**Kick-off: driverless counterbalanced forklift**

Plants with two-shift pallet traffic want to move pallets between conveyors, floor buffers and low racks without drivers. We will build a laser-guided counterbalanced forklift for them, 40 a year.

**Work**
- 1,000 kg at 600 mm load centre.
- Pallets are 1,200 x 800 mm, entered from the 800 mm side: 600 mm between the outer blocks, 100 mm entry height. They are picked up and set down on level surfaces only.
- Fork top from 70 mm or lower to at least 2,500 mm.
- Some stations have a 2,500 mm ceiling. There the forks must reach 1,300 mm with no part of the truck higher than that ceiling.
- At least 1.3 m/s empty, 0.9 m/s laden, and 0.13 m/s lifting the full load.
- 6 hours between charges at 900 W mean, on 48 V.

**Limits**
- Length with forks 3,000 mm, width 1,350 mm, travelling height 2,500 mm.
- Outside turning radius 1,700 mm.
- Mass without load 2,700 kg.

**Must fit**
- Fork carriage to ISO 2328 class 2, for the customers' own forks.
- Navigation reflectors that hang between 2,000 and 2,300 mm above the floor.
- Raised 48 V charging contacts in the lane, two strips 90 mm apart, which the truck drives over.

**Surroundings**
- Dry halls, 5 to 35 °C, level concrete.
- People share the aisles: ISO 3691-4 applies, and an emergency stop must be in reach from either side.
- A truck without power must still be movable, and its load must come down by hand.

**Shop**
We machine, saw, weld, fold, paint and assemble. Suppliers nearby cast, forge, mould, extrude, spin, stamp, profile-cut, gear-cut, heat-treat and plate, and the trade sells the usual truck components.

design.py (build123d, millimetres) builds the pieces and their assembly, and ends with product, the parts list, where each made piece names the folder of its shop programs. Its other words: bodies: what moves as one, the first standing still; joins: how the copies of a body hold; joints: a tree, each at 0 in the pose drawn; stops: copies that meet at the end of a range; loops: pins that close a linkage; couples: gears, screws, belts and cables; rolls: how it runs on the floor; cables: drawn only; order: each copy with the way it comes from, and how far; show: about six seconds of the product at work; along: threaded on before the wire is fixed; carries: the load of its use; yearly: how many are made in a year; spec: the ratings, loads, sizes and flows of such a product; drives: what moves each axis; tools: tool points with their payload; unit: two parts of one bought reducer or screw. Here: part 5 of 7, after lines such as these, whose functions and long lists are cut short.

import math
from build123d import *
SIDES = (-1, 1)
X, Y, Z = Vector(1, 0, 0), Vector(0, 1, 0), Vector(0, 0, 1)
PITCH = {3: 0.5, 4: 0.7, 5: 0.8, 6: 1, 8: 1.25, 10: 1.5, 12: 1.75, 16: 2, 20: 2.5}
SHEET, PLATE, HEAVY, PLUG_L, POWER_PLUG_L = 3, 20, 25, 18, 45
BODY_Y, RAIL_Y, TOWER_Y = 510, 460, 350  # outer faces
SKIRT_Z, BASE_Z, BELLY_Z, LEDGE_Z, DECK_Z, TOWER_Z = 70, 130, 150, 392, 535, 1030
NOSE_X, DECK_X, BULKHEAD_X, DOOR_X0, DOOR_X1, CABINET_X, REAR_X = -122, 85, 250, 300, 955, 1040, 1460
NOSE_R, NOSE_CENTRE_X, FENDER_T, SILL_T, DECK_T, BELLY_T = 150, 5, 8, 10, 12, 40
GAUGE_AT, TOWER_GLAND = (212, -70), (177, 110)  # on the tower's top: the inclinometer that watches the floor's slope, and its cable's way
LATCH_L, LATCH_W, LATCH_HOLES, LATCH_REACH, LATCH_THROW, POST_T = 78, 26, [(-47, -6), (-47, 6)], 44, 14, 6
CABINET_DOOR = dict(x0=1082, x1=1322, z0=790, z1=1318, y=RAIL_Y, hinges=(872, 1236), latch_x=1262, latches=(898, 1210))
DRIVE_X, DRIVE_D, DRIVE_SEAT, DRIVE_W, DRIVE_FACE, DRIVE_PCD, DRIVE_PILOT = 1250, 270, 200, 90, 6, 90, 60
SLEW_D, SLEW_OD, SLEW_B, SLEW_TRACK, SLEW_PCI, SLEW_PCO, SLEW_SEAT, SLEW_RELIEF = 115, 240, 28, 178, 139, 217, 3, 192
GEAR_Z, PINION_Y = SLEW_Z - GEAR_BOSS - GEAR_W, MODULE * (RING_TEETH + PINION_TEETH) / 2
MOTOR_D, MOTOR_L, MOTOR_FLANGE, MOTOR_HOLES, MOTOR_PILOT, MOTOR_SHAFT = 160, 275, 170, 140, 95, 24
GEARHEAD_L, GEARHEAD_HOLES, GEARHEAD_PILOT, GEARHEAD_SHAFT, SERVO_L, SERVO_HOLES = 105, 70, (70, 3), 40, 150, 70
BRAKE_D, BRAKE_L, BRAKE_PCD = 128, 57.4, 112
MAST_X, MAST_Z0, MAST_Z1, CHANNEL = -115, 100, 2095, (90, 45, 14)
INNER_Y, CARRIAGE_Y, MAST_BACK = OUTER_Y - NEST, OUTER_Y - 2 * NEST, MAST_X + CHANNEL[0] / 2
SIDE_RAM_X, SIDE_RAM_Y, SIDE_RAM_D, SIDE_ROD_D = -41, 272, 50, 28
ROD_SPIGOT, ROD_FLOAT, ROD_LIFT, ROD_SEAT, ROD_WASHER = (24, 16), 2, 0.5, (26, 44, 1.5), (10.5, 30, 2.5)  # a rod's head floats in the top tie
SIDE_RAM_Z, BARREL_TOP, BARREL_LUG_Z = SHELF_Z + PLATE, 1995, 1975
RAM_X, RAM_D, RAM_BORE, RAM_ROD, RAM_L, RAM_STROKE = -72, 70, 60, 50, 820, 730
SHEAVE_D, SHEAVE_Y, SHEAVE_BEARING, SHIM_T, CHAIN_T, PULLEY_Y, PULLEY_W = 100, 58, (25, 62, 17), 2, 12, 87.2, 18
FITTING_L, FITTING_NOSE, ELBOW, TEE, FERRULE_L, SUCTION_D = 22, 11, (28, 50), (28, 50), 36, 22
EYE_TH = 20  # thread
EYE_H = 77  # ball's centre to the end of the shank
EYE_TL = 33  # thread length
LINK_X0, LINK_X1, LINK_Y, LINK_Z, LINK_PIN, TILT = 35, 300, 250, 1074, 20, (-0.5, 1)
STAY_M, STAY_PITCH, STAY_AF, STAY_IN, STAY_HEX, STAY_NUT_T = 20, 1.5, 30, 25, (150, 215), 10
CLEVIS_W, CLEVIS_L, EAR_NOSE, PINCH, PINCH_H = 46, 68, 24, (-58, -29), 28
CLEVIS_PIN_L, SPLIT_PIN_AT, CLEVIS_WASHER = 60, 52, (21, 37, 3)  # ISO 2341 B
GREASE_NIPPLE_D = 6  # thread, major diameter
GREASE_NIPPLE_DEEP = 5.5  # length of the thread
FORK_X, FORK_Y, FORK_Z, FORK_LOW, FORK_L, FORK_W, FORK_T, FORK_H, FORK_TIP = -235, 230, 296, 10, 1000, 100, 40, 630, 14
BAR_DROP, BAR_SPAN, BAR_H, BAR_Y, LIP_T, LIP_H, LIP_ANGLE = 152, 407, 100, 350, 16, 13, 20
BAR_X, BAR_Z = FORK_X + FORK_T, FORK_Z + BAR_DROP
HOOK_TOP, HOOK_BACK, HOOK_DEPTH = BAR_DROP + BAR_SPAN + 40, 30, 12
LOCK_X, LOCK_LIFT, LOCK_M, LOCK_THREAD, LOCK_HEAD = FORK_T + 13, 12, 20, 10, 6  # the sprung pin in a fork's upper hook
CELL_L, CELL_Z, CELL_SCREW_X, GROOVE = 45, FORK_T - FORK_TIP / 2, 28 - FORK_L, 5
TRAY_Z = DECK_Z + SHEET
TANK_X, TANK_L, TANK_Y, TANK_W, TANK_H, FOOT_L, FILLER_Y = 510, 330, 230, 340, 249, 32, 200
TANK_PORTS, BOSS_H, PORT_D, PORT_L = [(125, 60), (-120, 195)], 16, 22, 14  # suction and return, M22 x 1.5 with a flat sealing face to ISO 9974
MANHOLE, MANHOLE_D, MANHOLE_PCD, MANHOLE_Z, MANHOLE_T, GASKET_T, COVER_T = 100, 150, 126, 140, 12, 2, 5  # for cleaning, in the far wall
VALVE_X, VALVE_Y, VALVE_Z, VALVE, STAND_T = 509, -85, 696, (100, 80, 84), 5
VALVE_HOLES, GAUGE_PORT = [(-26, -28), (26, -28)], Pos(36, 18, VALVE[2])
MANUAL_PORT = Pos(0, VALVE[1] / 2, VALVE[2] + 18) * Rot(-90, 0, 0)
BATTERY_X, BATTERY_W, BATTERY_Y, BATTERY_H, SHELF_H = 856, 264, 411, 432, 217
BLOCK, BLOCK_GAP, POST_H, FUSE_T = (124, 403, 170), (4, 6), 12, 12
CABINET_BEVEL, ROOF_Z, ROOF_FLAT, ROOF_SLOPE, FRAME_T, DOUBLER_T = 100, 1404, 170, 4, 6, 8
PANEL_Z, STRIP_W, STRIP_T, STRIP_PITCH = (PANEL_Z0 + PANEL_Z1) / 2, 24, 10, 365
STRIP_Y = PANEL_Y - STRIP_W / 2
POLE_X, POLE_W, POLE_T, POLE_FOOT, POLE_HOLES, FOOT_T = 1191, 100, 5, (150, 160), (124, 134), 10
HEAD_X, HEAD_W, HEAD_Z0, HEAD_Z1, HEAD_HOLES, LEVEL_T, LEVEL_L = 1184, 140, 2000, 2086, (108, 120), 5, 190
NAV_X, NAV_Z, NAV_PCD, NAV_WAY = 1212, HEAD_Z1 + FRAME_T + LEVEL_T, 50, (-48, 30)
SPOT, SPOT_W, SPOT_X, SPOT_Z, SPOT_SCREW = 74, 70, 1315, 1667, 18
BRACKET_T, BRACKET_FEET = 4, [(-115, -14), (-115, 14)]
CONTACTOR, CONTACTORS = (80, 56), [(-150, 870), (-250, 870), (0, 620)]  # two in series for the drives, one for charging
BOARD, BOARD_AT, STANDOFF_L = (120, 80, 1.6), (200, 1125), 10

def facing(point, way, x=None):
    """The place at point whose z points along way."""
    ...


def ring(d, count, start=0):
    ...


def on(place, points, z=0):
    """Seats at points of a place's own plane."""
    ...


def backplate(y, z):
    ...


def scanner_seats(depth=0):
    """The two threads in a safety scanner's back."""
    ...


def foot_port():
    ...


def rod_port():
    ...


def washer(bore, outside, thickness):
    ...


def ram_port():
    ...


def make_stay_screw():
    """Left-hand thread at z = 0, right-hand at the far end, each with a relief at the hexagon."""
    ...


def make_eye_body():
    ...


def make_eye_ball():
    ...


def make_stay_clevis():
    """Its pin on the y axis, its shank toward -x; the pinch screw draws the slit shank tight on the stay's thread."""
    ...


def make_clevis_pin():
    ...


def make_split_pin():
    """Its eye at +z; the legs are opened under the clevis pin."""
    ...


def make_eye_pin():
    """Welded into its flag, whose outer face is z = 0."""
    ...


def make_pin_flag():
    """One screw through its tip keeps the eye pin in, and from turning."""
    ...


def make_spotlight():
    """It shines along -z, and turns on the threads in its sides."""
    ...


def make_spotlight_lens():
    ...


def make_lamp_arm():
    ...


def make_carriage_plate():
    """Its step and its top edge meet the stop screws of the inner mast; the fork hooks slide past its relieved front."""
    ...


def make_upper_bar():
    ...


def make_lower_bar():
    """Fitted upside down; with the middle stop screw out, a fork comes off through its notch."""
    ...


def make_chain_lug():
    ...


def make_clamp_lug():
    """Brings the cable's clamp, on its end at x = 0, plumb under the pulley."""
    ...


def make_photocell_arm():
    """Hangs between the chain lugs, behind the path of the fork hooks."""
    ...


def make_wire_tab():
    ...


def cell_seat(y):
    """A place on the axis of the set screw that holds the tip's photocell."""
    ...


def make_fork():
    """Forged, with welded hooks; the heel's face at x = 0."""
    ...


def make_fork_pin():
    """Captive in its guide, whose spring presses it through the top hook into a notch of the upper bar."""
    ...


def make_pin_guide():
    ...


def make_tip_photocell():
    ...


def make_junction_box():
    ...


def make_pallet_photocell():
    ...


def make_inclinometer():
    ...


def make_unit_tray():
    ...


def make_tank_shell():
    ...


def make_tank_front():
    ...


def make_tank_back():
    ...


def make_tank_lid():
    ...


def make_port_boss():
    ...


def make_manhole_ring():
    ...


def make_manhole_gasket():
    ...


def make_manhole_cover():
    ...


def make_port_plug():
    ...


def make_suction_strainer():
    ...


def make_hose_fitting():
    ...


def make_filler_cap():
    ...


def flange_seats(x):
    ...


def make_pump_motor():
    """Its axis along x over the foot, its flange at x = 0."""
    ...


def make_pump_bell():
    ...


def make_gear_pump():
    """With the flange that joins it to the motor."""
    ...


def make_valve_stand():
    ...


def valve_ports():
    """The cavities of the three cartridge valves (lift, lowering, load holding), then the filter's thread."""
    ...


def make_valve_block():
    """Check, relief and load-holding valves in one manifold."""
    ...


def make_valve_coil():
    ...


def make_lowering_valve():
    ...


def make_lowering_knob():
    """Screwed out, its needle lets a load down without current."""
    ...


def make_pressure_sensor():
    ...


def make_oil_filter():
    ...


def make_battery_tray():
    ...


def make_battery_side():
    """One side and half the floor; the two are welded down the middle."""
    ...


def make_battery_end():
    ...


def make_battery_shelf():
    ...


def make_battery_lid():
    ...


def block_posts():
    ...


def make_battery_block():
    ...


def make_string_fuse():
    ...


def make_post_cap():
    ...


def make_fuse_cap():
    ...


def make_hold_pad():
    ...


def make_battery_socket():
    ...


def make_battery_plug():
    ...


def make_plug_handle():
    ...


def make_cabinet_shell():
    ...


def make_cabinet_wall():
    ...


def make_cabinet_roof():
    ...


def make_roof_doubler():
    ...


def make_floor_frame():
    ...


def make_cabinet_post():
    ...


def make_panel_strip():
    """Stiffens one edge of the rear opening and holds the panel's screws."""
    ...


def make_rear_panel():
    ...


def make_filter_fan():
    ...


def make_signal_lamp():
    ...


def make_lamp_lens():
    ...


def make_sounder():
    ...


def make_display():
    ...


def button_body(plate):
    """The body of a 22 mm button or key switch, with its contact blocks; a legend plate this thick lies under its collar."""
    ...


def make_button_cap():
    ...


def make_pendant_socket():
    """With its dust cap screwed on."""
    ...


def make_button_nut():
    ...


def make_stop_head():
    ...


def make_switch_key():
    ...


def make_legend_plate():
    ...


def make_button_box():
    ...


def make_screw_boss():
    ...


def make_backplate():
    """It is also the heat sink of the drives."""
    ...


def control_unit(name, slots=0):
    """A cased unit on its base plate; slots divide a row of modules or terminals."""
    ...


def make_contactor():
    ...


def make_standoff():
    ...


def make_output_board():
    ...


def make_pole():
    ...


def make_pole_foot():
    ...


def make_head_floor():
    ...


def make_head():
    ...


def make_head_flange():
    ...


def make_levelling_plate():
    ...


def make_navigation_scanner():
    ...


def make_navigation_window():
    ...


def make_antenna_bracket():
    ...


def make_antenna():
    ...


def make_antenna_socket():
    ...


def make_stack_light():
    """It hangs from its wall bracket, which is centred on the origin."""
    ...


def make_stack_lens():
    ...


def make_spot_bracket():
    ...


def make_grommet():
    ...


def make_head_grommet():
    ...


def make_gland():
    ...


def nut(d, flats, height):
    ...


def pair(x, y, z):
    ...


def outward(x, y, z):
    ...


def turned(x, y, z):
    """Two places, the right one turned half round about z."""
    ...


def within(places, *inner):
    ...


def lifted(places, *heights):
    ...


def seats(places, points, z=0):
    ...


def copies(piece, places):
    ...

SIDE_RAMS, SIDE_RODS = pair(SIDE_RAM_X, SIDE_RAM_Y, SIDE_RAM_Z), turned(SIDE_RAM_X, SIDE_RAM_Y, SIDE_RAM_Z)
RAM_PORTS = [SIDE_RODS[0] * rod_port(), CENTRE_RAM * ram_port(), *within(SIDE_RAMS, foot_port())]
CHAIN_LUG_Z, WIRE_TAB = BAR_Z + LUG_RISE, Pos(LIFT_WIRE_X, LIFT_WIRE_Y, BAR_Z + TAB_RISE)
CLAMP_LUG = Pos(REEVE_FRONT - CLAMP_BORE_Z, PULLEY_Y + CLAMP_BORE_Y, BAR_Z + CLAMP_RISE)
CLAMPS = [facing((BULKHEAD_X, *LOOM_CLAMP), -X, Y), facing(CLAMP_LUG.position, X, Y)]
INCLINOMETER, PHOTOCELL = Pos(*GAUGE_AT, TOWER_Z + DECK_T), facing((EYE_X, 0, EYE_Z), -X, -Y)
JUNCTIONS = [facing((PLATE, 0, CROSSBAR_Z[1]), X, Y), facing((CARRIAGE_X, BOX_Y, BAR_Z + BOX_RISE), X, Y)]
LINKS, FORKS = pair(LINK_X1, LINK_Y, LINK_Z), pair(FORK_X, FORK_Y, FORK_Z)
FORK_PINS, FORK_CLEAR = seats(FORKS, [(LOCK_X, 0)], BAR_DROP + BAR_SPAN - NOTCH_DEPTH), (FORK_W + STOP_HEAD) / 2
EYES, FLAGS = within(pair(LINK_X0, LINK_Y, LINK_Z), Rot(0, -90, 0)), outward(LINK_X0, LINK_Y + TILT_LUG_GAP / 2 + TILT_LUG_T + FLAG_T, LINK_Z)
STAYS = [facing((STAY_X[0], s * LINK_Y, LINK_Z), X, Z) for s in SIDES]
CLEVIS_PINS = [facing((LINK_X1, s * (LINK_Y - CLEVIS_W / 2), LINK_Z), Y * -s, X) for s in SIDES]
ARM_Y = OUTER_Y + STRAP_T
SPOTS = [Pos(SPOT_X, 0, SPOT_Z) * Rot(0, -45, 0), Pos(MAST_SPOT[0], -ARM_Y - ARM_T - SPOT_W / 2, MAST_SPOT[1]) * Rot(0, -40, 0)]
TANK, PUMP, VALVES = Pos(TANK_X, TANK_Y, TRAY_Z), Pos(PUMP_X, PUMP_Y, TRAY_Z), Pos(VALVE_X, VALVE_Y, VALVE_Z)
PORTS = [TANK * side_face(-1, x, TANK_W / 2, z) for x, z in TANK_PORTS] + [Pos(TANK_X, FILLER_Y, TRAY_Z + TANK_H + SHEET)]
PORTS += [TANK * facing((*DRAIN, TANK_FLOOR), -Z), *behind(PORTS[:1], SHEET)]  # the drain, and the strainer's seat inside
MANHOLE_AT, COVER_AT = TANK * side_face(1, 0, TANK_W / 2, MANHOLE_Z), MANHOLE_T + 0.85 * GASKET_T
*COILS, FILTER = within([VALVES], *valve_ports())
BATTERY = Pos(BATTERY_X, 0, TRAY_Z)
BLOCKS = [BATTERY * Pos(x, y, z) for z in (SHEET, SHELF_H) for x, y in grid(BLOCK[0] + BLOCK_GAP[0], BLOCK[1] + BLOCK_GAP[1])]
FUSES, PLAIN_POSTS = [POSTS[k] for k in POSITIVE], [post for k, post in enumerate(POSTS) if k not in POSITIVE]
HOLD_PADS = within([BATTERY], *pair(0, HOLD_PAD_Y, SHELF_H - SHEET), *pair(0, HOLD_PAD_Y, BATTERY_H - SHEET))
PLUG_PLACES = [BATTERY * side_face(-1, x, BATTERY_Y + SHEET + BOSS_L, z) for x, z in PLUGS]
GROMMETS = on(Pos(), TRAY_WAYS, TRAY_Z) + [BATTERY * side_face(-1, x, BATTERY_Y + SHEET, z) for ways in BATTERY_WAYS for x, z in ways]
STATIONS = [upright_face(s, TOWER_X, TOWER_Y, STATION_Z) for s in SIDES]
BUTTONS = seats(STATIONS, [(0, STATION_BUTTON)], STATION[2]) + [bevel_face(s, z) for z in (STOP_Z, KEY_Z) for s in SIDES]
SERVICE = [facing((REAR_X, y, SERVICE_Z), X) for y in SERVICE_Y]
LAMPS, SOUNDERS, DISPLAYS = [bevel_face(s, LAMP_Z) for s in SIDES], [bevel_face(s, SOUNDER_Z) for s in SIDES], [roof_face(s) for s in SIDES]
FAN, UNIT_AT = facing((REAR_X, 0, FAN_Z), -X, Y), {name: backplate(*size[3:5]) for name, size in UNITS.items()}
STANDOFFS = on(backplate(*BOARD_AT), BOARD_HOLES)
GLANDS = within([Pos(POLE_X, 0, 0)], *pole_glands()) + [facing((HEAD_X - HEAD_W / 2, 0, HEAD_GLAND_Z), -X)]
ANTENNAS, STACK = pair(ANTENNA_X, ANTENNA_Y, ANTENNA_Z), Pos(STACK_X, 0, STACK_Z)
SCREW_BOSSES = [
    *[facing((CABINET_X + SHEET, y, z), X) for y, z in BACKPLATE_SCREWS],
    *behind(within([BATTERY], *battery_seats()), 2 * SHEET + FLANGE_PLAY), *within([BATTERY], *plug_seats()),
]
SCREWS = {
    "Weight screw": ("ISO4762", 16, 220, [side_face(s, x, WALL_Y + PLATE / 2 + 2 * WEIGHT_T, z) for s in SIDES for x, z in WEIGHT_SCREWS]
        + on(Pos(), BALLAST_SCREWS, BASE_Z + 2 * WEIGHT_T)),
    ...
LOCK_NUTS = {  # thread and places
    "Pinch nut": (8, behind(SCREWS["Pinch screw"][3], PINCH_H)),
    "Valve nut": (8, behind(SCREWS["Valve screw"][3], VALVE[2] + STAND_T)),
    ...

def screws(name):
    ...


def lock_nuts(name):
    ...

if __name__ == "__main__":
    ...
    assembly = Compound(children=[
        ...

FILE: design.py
        INCLINOMETER * make_inclinometer(),  # Inclinometer-1
        *copies(make_stay_screw(), STAYS),  # Stay screw
        *copies(nut(STAY_M, STAY_AF, STAY_NUT_T), lifted(STAYS, STAY_IN)),  # Stay nut
        *copies(make_eye_body(), EYES),  # Stay eye
        *copies(make_eye_ball(), EYES),  # Eye ball
        *copies(make_stay_clevis(), LINKS),  # Stay clevis
        *copies(make_eye_pin(), FLAGS),  # Eye pin
        *copies(make_pin_flag(), FLAGS),  # Pin flag
        *copies(make_clevis_pin(), CLEVIS_PINS),  # Clevis pin
        *copies(washer(*CLEVIS_WASHER), outward(LINK_X1, LINK_Y + CLEVIS_W / 2, LINK_Z)),  # Clevis washer
        *copies(make_split_pin(), pair(LINK_X1, LINK_Y - CLEVIS_W / 2 + SPLIT_PIN_AT, LINK_Z)),  # Split pin
        Pos(0, -ARM_Y, 0) * make_lamp_arm(),  # Lamp arm-1
        *copies(make_spotlight(), SPOTS),  # Spotlight
        *copies(make_spotlight_lens(), SPOTS),  # Spotlight lens
        *copies(make_carriage_plate(), pair(0, CARRIAGE_Y - PLATE / 2, 0)),  # Carriage plate
        Pos(BAR_X, 0, BAR_Z + BAR_SPAN) * make_upper_bar(),  # Upper bar-1
        Pos(BAR_X, 0, BAR_Z) * Rot(180, 0, 0) * make_lower_bar(),  # Lower bar-1
        *copies(make_chain_lug(), pair(RAM_X - SHEAVE_D / 2, SHEAVE_Y, CHAIN_LUG_Z)),  # Chain lug
        CLAMP_LUG * make_clamp_lug(),  # Clamp lug-1
        PHOTOCELL * make_photocell_arm(),  # Photocell arm-1
        WIRE_TAB * make_wire_tab(),  # Wire tab-1
        *copies(make_fork(), FORKS),  # Fork
        *copies(make_fork_pin(), FORK_PINS),  # Fork pin
        *copies(make_pin_guide(), seats(FORKS, [(LOCK_X, 0)], HOOK_TOP)),  # Pin guide
        *copies(make_tip_photocell(), within(FORKS, facing((2 - FORK_L, 0, CELL_Z), -X))),  # Tip photocell
        *copies(make_junction_box(), JUNCTIONS),  # Junction box
        PHOTOCELL * make_pallet_photocell(),  # Pallet photocell-1
        Pos(0, 0, DECK_Z) * make_unit_tray(),  # Unit tray-1
        TANK * make_tank_shell(),  # Tank shell-1
        TANK * make_tank_front(),  # Tank front-1
        TANK * Rot(0, 0, 180) * make_tank_back(),  # Tank back-1
        TANK * Pos(0, 0, TANK_H) * make_tank_lid(),  # Tank lid-1
        *copies(make_port_boss(), PORTS),  # Port boss
        *copies(make_hose_fitting(), lifted(PORTS[:2], BOSS_H) + RAM_PORTS),  # Hose fitting
        *copies(make_port_plug(), [PORTS[3] * Pos(0, 0, BOSS_H), SIDE_RODS[1] * rod_port()]),  # Port plug
        PORTS[4] * Pos(0, 0, BOSS_H) * make_suction_strainer(),  # Suction strainer-1
        MANHOLE_AT * make_manhole_ring(),  # Manhole ring-1
        MANHOLE_AT * Pos(0, 0, MANHOLE_T) * make_manhole_gasket(),  # Manhole gasket-1
        MANHOLE_AT * Pos(0, 0, COVER_AT) * make_manhole_cover(),  # Manhole cover-1
        PORTS[2] * Pos(0, 0, BOSS_H) * make_filler_cap(),  # Filler cap-1
        PUMP * make_pump_motor(),  # Pump motor-1
        PUMP * make_pump_bell(),  # Pump bell-1
        PUMP * make_gear_pump(),  # Gear pump-1
        Pos(VALVE_X, VALVE_Y, TRAY_Z) * make_valve_stand(),  # Valve stand-1
        VALVES * make_valve_block(),  # Valve block-1
        *copies(make_valve_coil(), COILS),  # Valve coil
        VALVES * MANUAL_PORT * make_lowering_valve(),  # Lowering valve-1
        VALVES * MANUAL_PORT * make_lowering_knob(),  # Lowering knob-1
        VALVES * GAUGE_PORT * make_pressure_sensor(),  # Pressure sensor-1
        FILTER * make_oil_filter(),  # Oil filter-1
        Pos(BATTERY_X, 0, DECK_Z) * make_battery_tray(),  # Battery tray-1
        *copies(make_battery_side(), turned(BATTERY_X, 0, TRAY_Z)),  # Battery side
        *copies(make_battery_end(), turned(BATTERY_X, 0, TRAY_Z)),  # Battery end
        BATTERY * Pos(0, 0, SHELF_H) * make_battery_shelf(),  # Battery shelf-1
        BATTERY * Pos(0, 0, BATTERY_H) * make_battery_lid(),  # Battery lid-1
        *copies(make_battery_block(), BLOCKS),  # Battery block
        *copies(make_string_fuse(), FUSES),  # String fuse
        *copies(make_post_cap(), PLAIN_POSTS),  # Post cap
        *copies(make_fuse_cap(), FUSES),  # Fuse cap
        *copies(make_hold_pad(), HOLD_PADS),  # Hold pad
        *copies(make_battery_socket(), PLUG_PLACES),  # Battery socket
        *copies(make_battery_plug(), PLUG_PLACES),  # Battery plug
        *copies(make_plug_handle(), PLUG_PLACES),  # Plug handle
        Pos(0, 0, LEDGE_Z) * make_floor_frame(),  # Floor frame-1
        Pos() * make_cabinet_shell(),  # Cabinet shell-1
        Pos() * make_cabinet_wall(),  # Cabinet wall-1
        Pos() * make_cabinet_roof(),  # Cabinet roof-1
        Pos(POLE_X, 0, ROOF_Z - SHEET) * make_roof_doubler(),  # Roof doubler-1
        *copies(make_cabinet_post(), outward(CABINET_DOOR["latch_x"] + LATCH_REACH, RAIL_Y - SHEET, (CABINET_DOOR["z0"] + CABINET_DOOR["z1"]) / 2)),  # Cabinet post
        Pos(REAR_X, 0, 0) * make_rear_panel(),  # Rear panel-1
        FAN * make_filter_fan(),  # Filter fan-1
        *copies(make_signal_lamp(), LAMPS),  # Signal lamp
        *copies(make_lamp_lens(), LAMPS),  # Lamp lens
        *copies(make_sounder(), SOUNDERS),  # Sounder
        *copies(make_display(), DISPLAYS),  # Display
        *copies(make_button_box(), STATIONS),  # Button box
        *copies(make_legend_plate(), BUTTONS),  # Legend plate
        *copies(button_body(plate=1), BUTTONS[:4]),  # Stop button
        *copies(make_stop_head(), BUTTONS[:4]),  # Stop head
        *copies(button_body(plate=1), BUTTONS[4:]),  # Key switch
        *copies(make_switch_key(), BUTTONS[4:]),  # Switch key
        SERVICE[0] * button_body(plate=0),  # Reset button-1
        SERVICE[0] * make_button_cap(),  # Reset cap-1
        SERVICE[1] * make_pendant_socket(),  # Pendant socket-1
        *copies(make_button_nut(), lifted(BUTTONS + SERVICE, -SHEET - 6)),  # Button nut
        *copies(make_panel_strip(), [facing((REAR_X - SHEET, s * STRIP_Y, PANEL_Z), -X, Y) for s in SIDES]),  # Panel strip
        *copies(make_screw_boss(), SCREW_BOSSES),  # Screw boss
        backplate(0, 0) * make_backplate(),  # Backplate-1
        UNIT_AT["Traction inverter"] * control_unit("Traction inverter"),  # Traction inverter-1
        UNIT_AT["Pump controller"] * control_unit("Pump controller"),  # Pump controller-1
        UNIT_AT["Steering drive"] * control_unit("Steering drive"),  # Steering drive-1
        UNIT_AT["Converter"] * control_unit("Converter"),  # Converter-1
        UNIT_AT["Fuse"] * control_unit("Fuse"),  # Fuse-1
        UNIT_AT["Terminal rail"] * control_unit("Terminal rail", slots=79),  # Terminal rail-1
        UNIT_AT["Vehicle controller"] * control_unit("Vehicle controller"),  # Vehicle controller-1
        UNIT_AT["Safety controller"] * control_unit("Safety controller", slots=2),  # Safety controller-1
        UNIT_AT["Safety relay"] * control_unit("Safety relay", slots=1),  # Safety relay-1
        UNIT_AT["Radio"] * control_unit("Radio"),  # Radio-1
        *copies(make_contactor(), [backplate(*p) for p in CONTACTORS]),  # Contactor
        *copies(make_standoff(), STANDOFFS),  # Standoff
        backplate(*BOARD_AT) * Pos(0, 0, STANDOFF_L) * make_output_board(),  # Output board-1
        Pos(POLE_X, 0, ROOF_Z) * make_pole_foot(),  # Pole foot-1
        Pos(POLE_X, 0, 0) * make_pole(),  # Pole-1
        Pos(HEAD_X, 0, HEAD_Z0) * make_head_floor(),  # Head floor-1
        Pos(HEAD_X, 0, 0) * make_head(),  # Head-1
        Pos(HEAD_X, 0, HEAD_Z1) * make_head_flange(),  # Head flange-1
        Pos(HEAD_X, 0, NAV_Z - LEVEL_T) * make_levelling_plate(),  # Levelling plate-1
        Pos(NAV_X, 0, NAV_Z) * make_navigation_scanner(),  # Navigation scanner-1
        Pos(NAV_X, 0, NAV_Z) * make_navigation_window(),  # Navigation window-1
        Pos() * make_antenna_bracket(),  # Antenna bracket-1
        *copies(make_antenna(), ANTENNAS),  # Antenna
        *copies(make_antenna_socket(), ANTENNAS),  # Antenna socket
        *copies(nut(16, 24, 8), lifted(ANTENNAS, -BRACKET_T - 8)),  # Antenna nut
        STACK * make_stack_light(),  # Stack light-1
        *copies(make_stack_lens(), lifted([STACK], -71, -107.5, -143)),  # Stack lens
        Pos(POLE_X + POLE_W / 2, 0, SPOT_Z) * make_spot_bracket(),  # Spot bracket-1
        *copies(make_gland(), [*GLANDS, Pos(*TOWER_GLAND, TOWER_Z + DECK_T)]),  # Gland
        *copies(make_grommet(), GROMMETS),  # Grommet
        Pos(HEAD_X, 0, NAV_Z) * Pos(*NAV_WAY) * make_head_grommet(),  # Head grommet-1
        *screws("Weight screw"),  # Weight screw
        *screws("Deck weight screw"),  # Deck weight screw
        *screws("Axle screw"),  # Axle screw
        *screws("Cap screw"),  # Cap screw
        *screws("Wheel screw"),  # Wheel screw
        *screws("Inner ring screw"),  # Inner ring screw
        *screws("Outer ring screw"),  # Outer ring screw
        *screws("Steering stop"),  # Steering stop
        *screws("Motor screw"),  # Motor screw
        *screws("Brake screw"),  # Brake screw
        *screws("Gearhead screw"),  # Gearhead screw
        *screws("Servo screw"),  # Servo screw
        *screws("Drive bolt"),  # Drive bolt
        *screws("Scanner screw"),  # Scanner screw
        *screws("Front scanner screw"),  # Front scanner screw
        *screws("Skid screw"),  # Skid screw
        *screws("Bracket screw"),  # Bracket screw
        *screws("Guard screw"),  # Guard screw
        *screws("Skirt screw"),  # Skirt screw
        *screws("Collector screw"),  # Collector screw
        *screws("Pad screw"),  # Pad screw
        *screws("Barrel foot screw"),  # Barrel foot screw
        *screws("Barrel lug screw"),  # Barrel lug screw
        *screws("Rod screw"),  # Rod screw
        *screws("Clip screw"),  # Clip screw
        *screws("Keeper screw"),  # Keeper screw
        *screws("Pinch screw"),  # Pinch screw
        *screws("Top pin screw"),  # Top pin screw
        *screws("Switch screw"),  # Switch screw
        *screws("Loop screw"),  # Loop screw
        *screws("Fork stop"),  # Fork stop
        *screws("Cell screw"),  # Cell screw
        *screws("Carriage stop"),  # Carriage stop
        *screws("Ram screw"),  # Ram screw
        *screws("Crosshead screw"),  # Crosshead screw
        *screws("Sheave guard screw"),  # Sheave guard screw
        *screws("Encoder screw"),  # Encoder screw
        *screws("Sensor screw"),  # Sensor screw
        *screws("Gauge screw"),  # Gauge screw
        *screws("Clamp screw"),  # Clamp screw
        *screws("Photocell screw"),  # Photocell screw
        *screws("Pivot screw"),  # Pivot screw
        *screws("Arm screw"),  # Arm screw
        *screws("Spotlight screw"),  # Spotlight screw
        *screws("Flange screw"),  # Flange screw
        *screws("Pump screw"),  # Pump screw
        *screws("Stand screw"),  # Stand screw
        *screws("Tank screw"),  # Tank screw
        *screws("Cover screw"),  # Cover screw
        *screws("Valve screw"),  # Valve screw
        *screws("Battery screw"),  # Battery screw
        *screws("Case screw"),  # Case screw
        *screws("Plug screw"),  # Plug screw
        *screws("Post screw"),  # Post screw
        *screws("Fuse screw"),  # Fuse screw
        *screws("Box screw"),  # Box screw
        *screws("Hinge screw"),  # Hinge screw
        *screws("Door screw"),  # Door screw
        *screws("Latch screw"),  # Latch screw
        *screws("Cabinet screw"),  # Cabinet screw
        *screws("Panel screw"),  # Panel screw
        *screws("Fan screw"),  # Fan screw
        *screws("Bezel screw"),  # Bezel screw
        *screws("Display screw"),  # Display screw
        *screws("Backplate screw"),  # Backplate screw
        *screws("Unit screw"),  # Unit screw
        *screws("Board screw"),  # Board screw
        *screws("Pole screw"),  # Pole screw
        *screws("Levelling screw"),  # Levelling screw
        *screws("Navigation screw"),  # Navigation screw
        *screws("Head screw"),  # Head screw
        *screws("Stack screw"),  # Stack screw
        *screws("Tie screw"),  # Tie screw
        *lock_nuts("Pinch nut"),  # Pinch nut
        *lock_nuts("Valve nut"),  # Valve nut
        *lock_nuts("Door nut"),  # Door nut
        *lock_nuts("Hinge nut"),  # Hinge nut
        *lock_nuts("Bezel nut"),  # Bezel nut
        *lock_nuts("Fan nut"),  # Fan nut
    ])

# ---------------------------------------------------------------- the product

S235, S355, C45, CRMO = "mild steel S235", "structural steel S355", "steel C45", "alloy steel 42CrMo4"
WHITE, BLACK, ZINC, OILED = "white paint", "black paint", "zinc steel", "blackened steel"


def made(material, finish, *names):
    return {name: {"folder": name.lower().replace(" ", "_"), "material": material, "finish": finish} for name in names}


def bought(what, parts, material="steel"):
    """The parts of one bought unit, each with its finish and grams."""
    return {name: {"bought": what, "material": material, "finish": finish, "grams": grams} for name, (finish, grams) in parts.items()}


def threads(d, depth, places, male=False, pitch=None, **more):
    return [{"male": male, "d": d, "pitch": pitch or PITCH[d], "from": list(p.position), "to": list((p * Pos(0, 0, -depth)).position), **more} for p in places]


def copy(name, *numbers):
    return [f"{name}-{k}" for k in numbers or (1,)]


def each(name, last, first=1):
    return copy(name, *range(first, last + 1))


def all_screws(*names):
    return [c for name in names for c in each(name, len(SCREWS[name][3]))]


def put(names, way, travel):
    return {"put": [names] if isinstance(names, str) else names, "from": list(way), "travel": travel}


def from_sides(name, travel, way=1, first=1):
    """The left and the right copy, each from its own side; way = -1 from the middle."""
    return [put(f"{name}-{first + k}", Y * s * way, travel) for k, s in enumerate(SIDES)]


def along(names, place, travel, way=1):
    return put(names, (place * Pos(0, 0, way)).position - place.position, travel)


def tighten(name, *numbers):
    """Steps that drive screws of one name, those that point the same way together."""
    _, _, length, places = SCREWS[name]
    steps = {}
    for k in numbers or range(1, len(places) + 1):
        step = along([], places[k - 1], length + 5)
        steps.setdefault(tuple(round(v, 3) for v in step["from"]), step)["put"].append(f"{name}-{k}")
    return list(steps.values())


def run_on(name, *numbers):
    """Steps that fit lock nuts of one name."""
    places = LOCK_NUTS[name][1]
    return [along(f"{name}-{k}", places[k - 1], 2 * LOCK_NUTS[name][0] + 5) for k in numbers or range(1, len(places) + 1)]


def weld_bosses(last, first):
    return [along(f"Screw boss-{k}", SCREW_BOSSES[k - 1], 5) for k in range(first, last + 1)]


def clamp_steps(*numbers):
    return [step for k in numbers for step in (along(f"Cable clamp-{k}", CLAMPS[k - 1], 5), *tighten("Clamp screw", k))]


def group(name, first, *steps):
    return {"group": name, "steps": [{"put": [first] if isinstance(first, str) else first}, *steps]}


def welds(piece, *others):
    return [[piece, other, "weld"] for other in others]


def hinge(name, on_body, moves, at, axis, **more):
    return {"name": name, "type": "hinge", "on": on_body, "moves": moves, "at": list(at), "axis": list(axis), **more}


def slide(name, on_body, moves, at, axis, low, high, **more):
    return {"name": name, "type": "slide", "on": on_body, "moves": moves, "at": list(at), "axis": list(axis), "range": [low, high], **more}


def screwed(name, on_body, moves, at, pitch, low, high, axis=X, **more):
    """A screw joint whose range is given as its travel."""
    return {"name": name, "type": "screw", "on": on_body, "moves": moves, "at": list(at), "axis": list(axis), "pitch": pitch,
        "range": sorted(360 * travel / pitch for travel in (low, high)), **more}


PIECES = {
    **made(S355, WHITE, "Belly plate", "Front bulkhead", "Rear bulkhead", "Rear base", "Drive wall", "Skirt tab", "Rear deck",
        "Pivot lug", "Upright", "Cheek", "Side rail", "Deck", "Tower web", "Tower top", "Tilt ear"),
    **made(S235, WHITE, "Fender", "Sill", "Low post", "Cabinet lug", "Side skirt", "Rear skirt", "Scanner guard", "Low door", "Cabinet door",
        "Floor frame", "Cabinet shell", "Cabinet wall", "Cabinet roof", "Roof doubler"),
    **made(S235, WHITE, "Cabinet post", "Panel strip", "Rear panel", "Pole foot", "Pole", "Head floor", "Head", "Head flange", "Antenna bracket"),
    **made(S355, BLACK, "Outer rail", "Pivot bracket", "Ram shelf", "Crossbar", "Sensor crossbar", "Top crossbar", "Mast strap",
        "Top strap", "Tilt lug", "Inner rail", "Bottom tie", "Middle tie", "Top tie", "Roller stub"),
    **made(S355, BLACK, "Right outer rail", "Clamp lug"),
    **made("wear steel 450 HB", BLACK, "Guide bar"),
    **made(S235, BLACK, "Long counterweight", "Ballast block", "Deck weight", "Recess wall", "Trough", "Photocell arm", "Wire tab", "Manhole ring", "Manhole cover"),
    **made(S355, BLACK, "Carriage plate", "Upper bar", "Lower bar", "Chain lug", "Load hub", "Drive hub", "Drive plate", "Crosshead"),
    **made(S235, BLACK, "Counterweight", "Scanner bracket", "Scanner plate", "Sheave guard", "Lamp arm",
        "Spot bracket", "Unit tray", "Valve stand", "Levelling plate"),
    **made(S235, BLACK, "Tank shell", "Tank front", "Tank back", "Tank lid", "Port boss", "Screw boss",
        "Battery tray", "Battery side", "Battery end", "Battery shelf", "Battery lid"),
    **made(S235, ZINC, "Bearing spacer", "Axle spacer", "Pin flag"),
    **made(C45, "#8a8d90 paint", "Axle cap"),
    **made(CRMO, OILED, "Axle", "Pivot pin", "Top pin", "Ring gear", "Steering pinion"),
    **made("hardened shaft steel", "ground steel", "Sheave pin"),
    **made(C45, ZINC, "Eye pin", "Stay screw"),
    **made(C45, OILED, "Sheave", "Pinion housing"),
    **made("phosphor bronze", "bronze", "Pivot bush", "Thrust pad", "Top pad"),
    **made("rubber NBR", "black rubber", "Manhole gasket"),
    **made("acetal (POM)", "black plastic", "Cable pulley"),
    **made("aluminium 6061-T6", "aluminium", "Backplate"),
    **made("FR4", "green plastic", "Output board"),
    **bought("safety laser scanner 270 degrees, 24 V 4 W, two OSSD, switched fields",
        {"Safety scanner": ("#e6bd12 paint", 550), "Scanner hood": ("black plastic", 200), "Scanner display": ("black plastic", 10)}, "aluminium"),
    **bought("charging collector, two sprung shoes, 60 V 160 A", {"Charging collector": ("black plastic", 1800), "Collector shoe": ("copper", 500)}, "PA6"),
    **bought("surface hinge 50 x 50, die-cast zinc", {"Hinge fixed leaf": (BLACK, 45), "Hinge door leaf": (BLACK, 38)}, "zinc"),
    **bought("flush slam latch 78 x 26 with spring bolt", {"Latch case": ("black plastic", 30), "Latch bolt": ("black plastic", 8)}, "PA6"),
    **bought("press-on tyre 13 x 5 x 10, polyurethane on a steel band, 2200 kg", {"Load tyre": ("#e2701c plastic", 9000)}, "polyurethane on steel"),
    **bought("press-on tyre 270 x 90 x 200, polyurethane on a steel band, 1500 kg", {"Drive tyre": ("#e2701c plastic", 4800)}, "polyurethane on steel"),
    **bought("ball bearing 6310-2RS, 50 x 110 x 27, static 38 kN",
        {"Wheel bearing outer ring": ("ground steel", 750), "Wheel bearing inner ring": ("ground steel", 330)}, "bearing steel"),
    **bought("ball bearing 6305-2RS, 25 x 62 x 17, static 11.6 kN",
        {"Sheave bearing outer ring": ("ground steel", 160), "Sheave bearing inner ring": ("ground steel", 70)}, "bearing steel"),
    **bought("ball bearing 6007-2RS, 35 x 62 x 14, static 10.2 kN",
        {"Pinion bearing outer ring": ("ground steel", 100), "Pinion bearing inner ring": ("ground steel", 55)}, "bearing steel"),
    **bought("mast roller bearing 25 x 61.5 x 24, sealed, static 38 kN, graded in steps of 0.4",
        {"Roller": ("ground steel", 340), "Roller inner ring": ("ground steel", 130)}, "bearing steel"),
    **bought("yoke track roller bearing NUTR 20, 20 x 47 x 25, sealed, static 33 kN",
        {"Top roller": ("ground steel", 165), "Top roller inner ring": ("ground steel", 80)}, "bearing steel"),
    **bought("bolted crossed roller bearing 115 x 240 x 28, outer ring tapped, static 135 kN",
        {"Slewing outer ring": ("ground steel", 3970), "Slewing inner ring": ("ground steel", 2830)}, "bearing steel"),
    **bought("helical-bevel wheel gearbox 28:1, 500 N m, oil bath",
        {"Gearbox case": ("dark grey paint", 26000), "Gearbox input": ("steel", 550), "Gearbox layshaft": ("steel", 3100), "Gearbox output": ("steel", 5600)}),
    **bought("AC traction motor 48 V 2.5 kW, 3000 rpm, 8 N m, with safety encoder, two outputs",
        {"Traction stator": ("dark grey paint", 19000), "Traction rotor": ("steel", 8500), "Traction encoder": ("black plastic", 60)}),
    **bought("spring-applied brake 16 N m, 24 V 30 W, bore 20, with varistor and a latching, monitored hand release",
        {"Brake body": (ZINC, 3200), "Brake disc": ("black linings", 255), "Brake lever": (ZINC, 200)}),
    **bought("planetary gearbox 50:1, size 80, shaft 20 x 40, 110 N m rated, 176 peak", {"Gearhead case": ("aluminium", 1900),
        "Gearhead output": ("steel", 700), "Gearhead input": ("steel", 200)}),
    **bought("servo motor 48 V 400 W, 3000 rpm, 1.27 N m, with absolute encoder, safety encoder and brake, M23 power socket",
        {"Steering stator": (BLACK, 1400), "Steering rotor": ("steel", 450)}),
    **bought("inductive switch M12, range 4 mm, 24 V, PNP", {"Home switch": ("nickel", 30)}, "brass"),
    **bought("inductive safety switch, range 4 mm, 24 V, two OSSD", {"Mast switch": ("aluminium", 55), "Switch head": ("#d8481c plastic", 30)}, "aluminium"),
    **bought("hydraulic displacement cylinder, rod 28 x 1300, hollow rod with ported head, burst valve, 180 bar",
        {"Side barrel": ("#1c1c1c paint", 12000), "Side rod": ("chrome", 6000)}),
    **bought("hydraulic cylinder 60/50 x 730, single-acting, burst valve, 180 bar", {"Centre barrel": (BLACK, 8000), "Centre ram": ("chrome", 12500)}),
    **bought("female rod end M20 x 1.5, left-hand, bore 20, 42.5 kN", {"Stay eye": (ZINC, 286), "Eye ball": ("chrome", 94)}),
    **bought("thin nut ISO 8675 M20 x 1.5, left-hand", {"Stay nut": (ZINC, 36)}),
    **bought("rod clevis M20 x 1.5 with pinch clamp, for a 20 mm pin, 40 kN", {"Stay clevis": ("#3d3835 paint", 720)}, "cast steel"),
    **bought("clevis pin ISO2341 B 20 x 60, 5 mm cross hole, zinc-plated", {"Clevis pin": (ZINC, 173)}),
    **bought("opened split pin ISO1234 5 x 32, in 20 mm pin, zinc-plated steel", {"Split pin": (ZINC, 5.7)}, "mild steel"),
    **bought("thrust washer 26 x 44 x 1.5, PTFE-lined steel", {"Rod seat": ("bronze", 11)}),
    **bought("large washer ISO7093 M10, 30 x 2.5", {"Rod washer": (ZINC, 12)}),
    **bought("eye bolt M6, 75 kg, steel C15E, zinc-plated", {"Eye bolt": (ZINC, 45)}),
    **bought("extension spring 1.4 x 14 with hooks, free length 87, 0.44 N/mm, 8 N initial tension, 75 N at most", {"Cable spring": (ZINC, 23)}, "spring steel"),
    **bought("mesh cable grip with one eye, for 7 to 9 mm", {"Cable grip": ("steel", 12)}, "stainless steel"),
    **bought("crimp sleeve for 1 mm wire rope", {"Wire sleeve": (OILED, 4)}),
    **bought("leaf chain anchor M12 for BL434, with its pin", {"Chain anchor": (ZINC, 140)}),
    **bought("grease nipple M6, DIN 71412 A, straight", {"Grease nipple": (ZINC, 3.1)}),
    **bought("shim ring DIN 988, 25 x 35 x 1", {"Roller shim": ("steel", 4)}),
    **bought("shim ring DIN 988, 20 x 28 x 1", {"Top shim": ("steel", 2)}),
    **bought("end bracket of an energy chain 16 high, bend radius 48", {"Loop end": ("black plastic", 9)}, "PA6"),
    **bought("twin cable clamp 36 x 16 x 22, for 8 and 5 mm", {"Cable clamp": ("black plastic", 10)}, "PP"),
    **bought("draw-wire end fitting M3", {"Wire end": ("brass", 3)}, "brass"),
    **bought("shim ring DIN 988, 25 x 35 x 2", {"Shim": ("steel", 7)}),
    **bought("external circlip DIN 471, 25 x 1.2", {"Circlip": (OILED, 2)}, "spring steel"),
    **bought("external circlip DIN 471, 35 x 1.5", {"Pinion circlip": (OILED, 4)}, "spring steel"),
    **bought("draw-wire safety encoder 2.4 m, absolute, CANopen Safety, 24 V", {"Wire encoder": ("aluminium", 450)}, "aluminium"),
    **bought("inclinometer, two axes, CAN, 24 V", {"Inclinometer": ("black plastic", 110)}, "PBT"),
    **bought("LED spotlight 24 V 9 W, blue", {"Spotlight": (BLACK, 520), "Spotlight lens": ("clear", 10)}, "aluminium"),
    **bought("forged sensor fork ISO 2328 class 2B, 100 x 40 x 1000, 1250 kg at 500 mm, with tip pocket and cable groove",
        {"Fork": ("#26272a paint", 45000)}, "quenched and tempered steel"),
    **bought("spring-loaded fork locking pin for class 2 hooks, in a guide M20 x 1.5", {"Pin guide": (OILED, 35), "Fork pin": (OILED, 70)}),
    **bought("photocell 8 mm, plain barrel, 24 V, diffuse", {"Tip photocell": ("nickel", 12)}, "brass"),
    **bought("photocell 36 x 44, 24 V, background suppression", {"Pallet photocell": ("black plastic", 35)}, "PBT"),
    **bought("sensor junction box, eight M8 sockets", {"Junction box": ("black plastic", 80)}, "PBT"),
    **bought("hose fitting M22 x 1.5 with profile seal, ISO 9974-2", {"Hose fitting": (ZINC, 80)}),
    **bought("hose end DN10, 90 degrees, with swivel nut M22 x 1.5, ISO 8434-1", {"Hose elbow": (ZINC, 120)}),
    **bought("hose end DN10, straight, with swivel nut M22 x 1.5, ISO 8434-1", {"Hose end": (ZINC, 90)}),
    **bought("suction hose end DN16, straight, with swivel nut M22 x 1.5", {"Suction end": (ZINC, 100)}),
    **bought("run tee with swivel nut M22 x 1.5, ISO 8434-1", {"Hose tee": (ZINC, 170)}),
    **bought("P-clip 14 mm, band 12 wide, rubber-lined steel, M5", {"Hose clip": (ZINC, 6.3), "Clip liner": ("black rubber", 1.5)}),
    **bought("filler and breather cap M22 x 1.5, with dipstick", {"Filler cap": ("black plastic", 50)}, "PA6"),
    **bought("screw plug M22 x 1.5 with profile seal, ISO 9974-4", {"Port plug": (ZINC, 55)}),
    **bought("suction strainer M22 x 1.5, 125 micron, 20 l/min", {"Suction strainer": ("steel", 110)}),
    **bought("safety pressure sensor 250 bar, M12 x 1.5, 24 V, two channels", {"Pressure sensor": ("steel", 90)}),
    **bought("pump motor 48 V 3 kW, 2800 rpm, with gear pump 5 cm3, 180 bar",
        {"Pump motor": (BLACK, 15000), "Pump bell": (BLACK, 1100), "Gear pump": ("aluminium", 3400)}),
    **bought("lift valve manifold with check and load-holding valves, relief valve 130 bar", {"Valve block": ("aluminium", 2600)}, "aluminium"),
    **bought("cartridge solenoid valve M22 x 1.5, 24 V 20 W", {"Valve coil": ("black plastic", 380)}),
    **bought("manual lowering needle valve M12 x 1.5, 250 bar", {"Lowering valve": (ZINC, 35), "Lowering knob": ("#b02018 plastic", 20)}),
    **bought("spin-on return filter M22 x 1.5, 10 micron", {"Oil filter": (BLACK, 500)}),
    **bought("AGM lead-acid traction battery 12 V 75 Ah, M8 posts, two handles", {"Battery block": ("#39453c plastic", 23500)}, "PP"),
    **bought("terminal fuse 125 A 58 V, for an M8 post, with insulating sleeve", {"String fuse": ("black plastic", 25)}, "PPS"),
    **bought("insulating cap for an M8 battery post", {"Post cap": ("black rubber", 4)}, "rubber"),
    **bought("insulating cap for an M8 terminal fuse", {"Fuse cap": ("#b02018 plastic", 9)}, "rubber"),
    **bought("EPDM sponge block 200 x 60 x 45, self-adhesive", {"Hold pad": ("black rubber", 80)}, "foam rubber"),
    **bought("battery connector 175 A, blue for 48 V, with handle",
        {"Battery socket": ("#4f7fe0 plastic", 110), "Battery plug": ("#4f7fe0 plastic", 70), "Plug handle": ("light grey plastic", 50)}, "PC"),
    **bought("filter fan 120 x 25 with finger guard, 24 V 4 W", {"Filter fan": ("black plastic", 160)}, "PBT"),
    **bought("LED turn signal lamp 24 V 3 W, amber", {"Signal lamp": ("black plastic", 80), "Lamp lens": ("#a02c14 plastic", 12)}, "PC"),
    **bought("warning sounder 24 V 2 W", {"Sounder": ("black plastic", 70)}, "ABS"),
    **bought("status display with keys, CAN, 24 V 3 W", {"Display": ("black plastic", 180)}, "PC"),
    **bought("button enclosure 76 x 144, one 22 mm hole", {"Button box": ("black plastic", 190)}, "PC"),
    **bought("legend plate 60 mm for 22 mm buttons, yellow", {"Legend plate": ("#e8d020 plastic", 4)}, "PC"),
    **bought("mushroom stop switch 22 mm with yellow collar, latching, two NC contacts",
        {"Stop button": ("#e8d020 plastic", 42), "Stop head": ("#8c1d18 plastic", 14)}, "PA6"),
    **bought("key selector switch 22 mm, two positions, 1 NO", {"Key switch": ("chrome", 50), "Switch key": ("nickel", 15)}, "PA6"),
    **bought("push button 22 mm, momentary, 1 NO, blue", {"Reset button": ("chrome", 35), "Reset cap": ("#2b4f8c plastic", 3)}, "PA6"),
    **bought("panel socket M12, 8 poles, for a 22 mm hole, with cap", {"Pendant socket": ("black plastic", 30)}, "PA6"),
    **bought("fixing ring M22 x 1.5", {"Button nut": ("grey plastic", 4)}, "PA6"),
    **bought("AC traction inverter 48 V 250 A, CAN", {"Traction inverter": ("dark grey plastic", 2800)}, "aluminium"),
    **bought("pump motor controller 48 V 200 A, CAN", {"Pump controller": ("dark grey plastic", 2600)}, "aluminium"),
    **bought("servo drive 48 V 30 A, CAN, safe torque off, supply studs and M23 motor socket", {"Steering drive": ("dark grey plastic", 1100)}, "aluminium"),
    **bought("DC converter 48 V to 24 V 400 W, stud terminals", {"Converter": ("aluminium", 900)}, "aluminium"),
    **bought("fuse 200 A 80 V in a covered holder", {"Fuse": ("black plastic", 140)}, "PBT"),
    **bought("terminal strip on a 35 mm rail, 80 double-deck terminals, 160 ways, fused", {"Terminal rail": ("light grey plastic", 1500)}, "PA6"),
    **bought("vehicle controller 24 V 12 W, CAN and Ethernet", {"Vehicle controller": ("#2b4f8c paint", 1000)}, "aluminium"),
    **bought("safety controller 24 V 8 W, two channels, with motion monitor for two encoders", {"Safety controller": ("#e6bd12 plastic", 620)}, "PC"),
    **bought("safety relay 24 V 3 W, four force-guided paths of 6 A DC", {"Safety relay": ("#e6bd12 plastic", 330)}, "PC"),
    **bought("wireless LAN client and switch 24 V 6 W", {"Radio": ("aluminium", 400)}, "aluminium"),
    **bought("contactor 48 V 200 A, coil 24 V 6 W", {"Contactor": ("black plastic", 430)}, "PBT"),
    **bought("hexagon standoff M3 x 10, male and female", {"Standoff": ("brass", 2)}, "brass"),
    **bought("laser navigation scanner 360 degrees, 24 V 10 W",
        {"Navigation scanner": ("#14161f paint", 800), "Navigation window": ("#7a1410 plastic", 25)}, "aluminium"),
    **bought("wireless LAN antenna with bulkhead socket", {"Antenna": ("black plastic", 45), "Antenna socket": ("nickel", 50)}, "ASA"),
    **bought("LED stack light 24 V 4 W, three tiers, on a wall bracket", {"Stack light": ("black plastic", 190), "Stack lens": ("#c9cdc6 plastic", 15)}, "PC"),
    "Grommet": {"bought": "snap-in rubber grommet for a 20 mm hole, 20 x 15, 3 mm panel", "material": "rubber",
        "finish": "black rubber", "grams": 2.2, "flexible": True},
    "Head grommet": {"bought": "snap-in rubber grommet for a 12 mm hole, 12 x 8, 5 mm panel", "material": "rubber",
        "finish": "black rubber", "grams": 1.2, "flexible": True},
    "Gland": {"bought": "GLAND M12", "finish": "black plastic"},
    "Switch nut": {"bought": "ISO4035 M12"},
    "Antenna nut": {"bought": "ISO4035 M16"},
    "Anchor nut": {"bought": "ISO4032 M12"},
    "Clevis washer": {"bought": "ISO7089 M20"},
    **{name: {"bought": f"ISO10511 M{d}"} for name, (d, _) in LOCK_NUTS.items()},
    **{name: {"bought": f"{standard} M{d}x{length}"} for name, (standard, d, length, _) in SCREWS.items()},
}
for name in ("Axle screw", "Cap screw", "Hinge screw", "Door screw", "Bezel screw", "Display screw", "Case screw", "Plug screw", "Rod screw", "Arm screw",
    "Spotlight screw", "Box screw", "Battery screw", "Pump screw", "Guard screw", "Skirt screw", "Fork stop", "Top pin screw", "Switch screw", "Tie screw",
    "Keeper screw", "Pinch screw", "Pinch nut"):
    PIECES[name]["finish"] = OILED
PIECES["Split pin"]["set"] = True
PIECES["Clip liner"].update(material="rubber", flexible=True)

BOTTOM = facing((0, 0, 0), -Z)
THREADS = {
    "Safety scanner": threads(5, 10, scanner_seats()),
    "Slewing outer ring": threads(8, SLEW_B, on(Pos(), ring(SLEW_PCO, 12), SLEW_B)),
    "Gearbox case": threads(8, 14, on(Pos(), ring(SLEW_PCI, 12), GEAR_Z)),
    "Gearbox output": threads(12, 16, on(Pos(), ring(DRIVE_PCD, 5), DRIVE_FACE)),
    "Traction stator": threads(6, 14, on(Pos(), ring(BRAKE_PCD, 3, 90), MOTOR_L)),
    "Gearhead case": threads(5, 12, on(Pos(), ring(SERVO_HOLES, 4, 45), GEARHEAD_L)),
    "Home switch": threads(12, 65, [Pos(0, 0, 65)], male=True),
    "Side barrel": threads(12, 22, [BOTTOM]) + threads(10, 18, [facing((-SIDE_RAM_X, 0, BARREL_LUG_Z - SIDE_RAM_Z), X)])
        + threads(PORT_D, PORT_L + 2, [foot_port()], pitch=1.5),
    "Side rod": threads(10, 20, [Pos(0, 0, MAST_Z1 + ROD_LIFT - SIDE_RAM_Z)]) + threads(PORT_D, PORT_L + 2, [rod_port()], pitch=1.5),
    "Centre barrel": threads(16, 26, [BOTTOM]) + threads(PORT_D, PORT_L + 2, [ram_port()], pitch=1.5),
    "Chain anchor": threads(12, 82, [Pos(0, 0, 16)], male=True),
    "Grease nipple": threads(GREASE_NIPPLE_D, GREASE_NIPPLE_DEEP, [Pos()], male=True),
    "Wire end": threads(3, 5, [Pos()], male=True),
    "Eye bolt": threads(6, 13, [Pos()], male=True),
    "Stay eye": threads(EYE_TH, EYE_TL, [facing((0, 0, -EYE_H), -Z)], pitch=STAY_PITCH, hand="left"),
    "Stay nut": threads(STAY_M, STAY_NUT_T, [BOTTOM], pitch=STAY_PITCH, hand="left"),
    "Stay clevis": threads(STAY_M, CLEVIS_L - EAR_NOSE - 3, [facing((-CLEVIS_L, 0, 0), -X)], pitch=STAY_PITCH),
    "Battery block": threads(8, POST_H, block_posts()),
    "Spotlight": threads(8, 14, outward(0, SPOT_W / 2, 0)),
    "Fork": threads(4, 29, [cell_seat(33)]) + threads(LOCK_M, LOCK_THREAD + 2, [Pos(LOCK_X, 0, HOOK_TOP)], pitch=1.5),
    "Pin guide": threads(LOCK_M, LOCK_THREAD, [Pos()], male=True, pitch=1.5),
    "Pressure sensor": threads(12, 12, [Pos()], male=True, pitch=1.5),
    "Lowering valve": threads(12, 12, [Pos()], male=True, pitch=1.5) + threads(6, 12, [Pos(0, 0, 12)]),
    "Lowering knob": threads(6, 16, [Pos(0, 0, 16)], male=True),
    "Hose fitting": threads(PORT_D, PORT_L, [Pos()], male=True, pitch=1.5) + threads(PORT_D, FITTING_NOSE + 1, [Pos(0, 0, FITTING_L)], male=True, pitch=1.5),
    **{name: threads(PORT_D, FITTING_NOSE, [Pos()], pitch=1.5) for name in ("Hose elbow", "Hose end", "Suction end", "Hose tee")},
    **{name: threads(PORT_D, PORT_L, [Pos()], male=True, pitch=1.5) for name in ("Filler cap", "Port plug", "Suction strainer", "Valve coil", "Oil filter")},
    "Pump motor": threads(6, 14, flange_seats(0)),
    "Valve block": threads(PORT_D, PORT_L + 2, valve_ports(), pitch=1.5) + threads(12, PORT_L, [GAUGE_PORT, MANUAL_PORT], pitch=1.5),
    **{name: threads(22, 13, [Pos()], male=True, pitch=1.5) for name in ("Stop button", "Key switch", "Reset button", "Pendant socket")},
    "Button nut": threads(22, 6, [Pos(0, 0, 6)], pitch=1.5),
    "Standoff": threads(3, 6, [Pos()], male=True) + threads(3, 7, [Pos(0, 0, STANDOFF_L)]),
    "Navigation scanner": threads(5, 10, [facing((x, y, 0), -Z) for x, y in ring(NAV_PCD, 3)]),
    "Antenna socket": threads(16, 20, [Pos()], male=True),
}
for name, listed in THREADS.items():
    PIECES[name]["threads"] = listed

HANDS = (("left", 1), ("right", 2))
DOOR_NAMES = [f"{hand} {door}" for door in ("low door", "cabinet door") for hand, _ in HANDS]
DOOR_COPIES = each("Low door", 2) + each("Cabinet door", 2)
DOOR_PARTS = {"Hinge door leaf": 2, "Latch case": 2, "Door screw": 4, "Door nut": 4, "Latch screw": 4}
ROLLER_PARTS = ("Roller stub", "Roller shim", "Roller inner ring", "Thrust pad", "Pad screw")
OUTER_RAILS = ["Outer rail-1", "Right outer rail-1"]
OUTER_MAST = [*OUTER_RAILS, "Trough-1", *each("Pivot bracket", 2), *each("Ram shelf", 2), *each("Crossbar", 2), "Sensor crossbar-1",
    "Top crossbar-1", *each("Mast strap", 4), *each("Top strap", 2), *each("Tilt lug", 4)]

BODIES = {
    "frame": [],
    **{f"{hand} wheel": [f"Load hub-{k}", f"Load tyre-{k}", *copy("Wheel bearing outer ring", 2 * k - 1, 2 * k)] for hand, k in HANDS},
    "swivel": ["Slewing inner ring-1", "Ring gear-1", "Gearbox case-1", *all_screws("Inner ring screw")],
    "drive wheel": ["Gearbox output-1", "Drive hub-1", "Drive tyre-1", *all_screws("Wheel screw")],
    "layshaft": ["Gearbox layshaft-1"],
    "traction rotor": ["Traction rotor-1", "Gearbox input-1", "Brake disc-1"],
    "brake lever": ["Brake lever-1"],
    "lowering knob": ["Lowering knob-1"],
    "pinion": ["Steering pinion-1", "Gearhead output-1", *each("Pinion bearing inner ring", 2), "Pinion circlip-1"],
    "steering rotor": ["Steering rotor-1", "Gearhead input-1"],
    "mast": [
        *OUTER_MAST, *each("Pivot bush", 2), *each("Side barrel", 2), *all_screws("Barrel foot screw", "Barrel lug screw", "Arm screw"),
        *[c for part in ("Eye pin", "Pin flag", "Keeper screw", "Eye ball") for c in each(part, 2)], *copy("Hose fitting", 5, 6), "Hose tee-1", "Hose elbow-2",
        "Wire encoder-1", *each("Encoder screw", 2), "Junction box-1", *each("Sensor screw", 2),
        "Lamp arm-1", "Spotlight-2", "Spotlight lens-2", "Spotlight screw-3",
        *[c for part in ("Top pin", "Top shim", "Top roller inner ring", "Top pad") for c in each(part, 2)], *all_screws("Top pin screw", "Switch screw"),
        "Mast switch-1", "Switch head-1", "Loop end-1", *each("Loop screw", 2),
    ],
    "inner mast": [
        *each("Inner rail", 2), "Bottom tie-1", "Middle tie-1", "Top tie-1", *[c for part in ROLLER_PARTS for c in each(part, 4)],
        *each("Side rod", 2), *all_screws("Rod screw", "Ram screw", "Carriage stop"),
        "Centre barrel-1", *each("Chain anchor", 2), *each("Anchor nut", 4), "Wire encoder-2", *copy("Encoder screw", 3, 4),
        "Wire end-1", *each("Guide bar", 2), *copy("Hose fitting", 3, 4), "Port plug-2", "Loop end-2", *copy("Loop screw", 3, 4),
        *each("Rod seat", 2), *each("Rod washer", 2), "Hose elbow-1", "Hose end-1", "Hose clip-1", "Clip liner-1", "Clip screw-1",
        *each("Wire sleeve", 2), "Eye bolt-1", "Cable spring-1", "Cable grip-1",
    ],
    "ram": ["Centre ram-1", "Crosshead-1", "Sheave pin-1", *each("Sheave bearing inner ring", 4), *each("Shim", 5), *each("Circlip", 2),
        "Sheave guard-1", *all_screws("Crosshead screw", "Sheave guard screw")],
    **{f"{hand} sheave": [f"Sheave-{k}", *copy("Sheave bearing outer ring", 2 * k - 1, 2 * k)] for hand, k in HANDS},
    "cable pulley": ["Cable pulley-1"],
    "carriage": [
        *each("Carriage plate", 2), "Upper bar-1", "Lower bar-1", *each("Chain lug", 2), *[c for part in ROLLER_PARTS for c in each(part, 8, 5)],
        *copy("Chain anchor", 3, 4), *each("Anchor nut", 8, 5),
        "Junction box-2", *copy("Sensor screw", 3, 4), "Photocell arm-1", "Pallet photocell-1", *all_screws("Photocell screw", "Fork stop"),
        "Wire tab-1", "Wire end-2", "Clamp lug-1", "Cable clamp-2", "Clamp screw-2",
    ],
    **{f"{hand} fork": [f"Fork-{k}", f"Pin guide-{k}", f"Tip photocell-{k}", f"Cell screw-{k}"] for hand, k in HANDS},
    **{f"{hand} fork pin": [f"Fork pin-{k}"] for hand, k in HANDS},
    **{f"{hand} top roller": [f"Top roller-{k}"] for hand, k in HANDS},
    **{f"roller {k}": [f"Roller-{k}"] for k in range(1, 9)},
    **{f"{hand} clevis": [f"{part}-{k}" for part in ("Stay clevis", "Pinch screw", "Pinch nut", "Clevis pin", "Clevis washer", "Split pin")] for hand, k in HANDS},
    **{f"{hand} stay {part}": [f"Stay {part}-{k}"] for hand, k in HANDS for part in ("screw", "nut", "eye")},
    **{door: [DOOR_COPIES[k], *[c for part, n in DOOR_PARTS.items() for c in each(part, n * k + n, n * k + 1)]] for k, door in enumerate(DOOR_NAMES)},
    **{f"battery plug {k}": [f"Battery plug-{k}", f"Plug handle-{k}"] for k in (1, 2)},
    **{f"latch {k}": [f"Latch bolt-{k}"] for k in range(1, 9)},
}

JOINS = [
    # MAG fillet welds throughout; the tank's seams are leak-tested
    *welds("Belly plate-1", "Front bulkhead-1", "Rear bulkhead-1", *each("Side rail", 2)),
    *welds("Rear base-1", "Rear bulkhead-1", *each("Drive wall", 2), *each("Skirt tab", 2)),
    *welds("Rear deck-1", "Rear bulkhead-1", *each("Drive wall", 2), *each("Side rail", 2), *each("Cabinet lug", 6, 3)),
    *welds("Front bulkhead-1", *each("Pivot lug", 2), *each("Upright", 2), *each("Cheek", 2), *each("Side rail", 2)),
    *[w for k in (1, 2) for w in welds(f"Fender-{k}", f"Upright-{k}", f"Cheek-{k}") + welds(f"Sill-{k}", f"Side rail-{k}", f"Low post-{k}")],
    *welds("Deck-1", *each("Side rail", 2), *each("Upright", 2), *each("Cabinet lug", 2)),
    *welds("Tower web-1", *each("Upright", 2), *each("Tilt ear", 2), "Tower top-1"),
    *welds("Tower top-1", *each("Upright", 2)),
    *[w for k in (1, 2) for w in welds(OUTER_RAILS[k - 1], f"Pivot bracket-{k}", f"Ram shelf-{k}", f"Mast strap-{k}", f"Mast strap-{k + 2}", f"Top strap-{k}")],
    *[w for k in (1, 2) for w in welds(f"Pivot bracket-{k}", "Crossbar-1", f"Ram shelf-{k}") + welds(f"Eye pin-{k}", f"Pin flag-{k}")],
    *welds("Sensor crossbar-1", *each("Mast strap", 2)),
    *welds("Crossbar-2", *copy("Mast strap", 3, 4), *each("Tilt lug", 4)),
    *welds("Top crossbar-1", *each("Top strap", 2)),
    *welds("Trough-1", "Crossbar-1", "Sensor crossbar-1", "Crossbar-2"),
    *[w for k in (1, 2) for w in welds(f"Inner rail-{k}", "Bottom tie-1", "Middle tie-1", "Top tie-1", f"Guide bar-{k}", *copy("Roller stub", 2 * k - 1, 2 * k))],
    *[w for k in (1, 2) for w in welds(f"Carriage plate-{k}", "Upper bar-1", "Lower bar-1", *copy("Roller stub", 2 * k + 3, 2 * k + 4))],
    *welds("Lower bar-1", *each("Chain lug", 2), "Wire tab-1", "Clamp lug-1"),
    *welds("Photocell arm-1", *each("Chain lug", 2)),
    *welds("Tank shell-1", "Tank front-1", "Tank back-1", "Tank lid-1", "Port boss-4"),
    *welds("Tank lid-1", "Tank front-1", "Tank back-1", "Port boss-3"),
    *welds("Tank front-1", *copy("Port boss", 1, 2, 5)),
    *welds("Tank back-1", "Manhole ring-1"),
    *welds("Battery side-1", "Battery side-2", *each("Battery end", 2)),
    *welds("Battery side-2", *each("Battery end", 2)),
    *welds("Battery shelf-1", *each("Screw boss", 8, 5)),
    *welds("Battery lid-1", *each("Screw boss", 12, 9)),
    *welds("Battery end-1", *each("Screw boss", 16, 13)),
    *welds("Cabinet shell-1", "Floor frame-1", "Cabinet wall-1", "Cabinet roof-1", *each("Cabinet post", 2), *each("Panel strip", 2)),
    *welds("Cabinet wall-1", "Floor frame-1", "Cabinet roof-1", *each("Screw boss", 4)),
    *welds("Cabinet roof-1", "Roof doubler-1"),
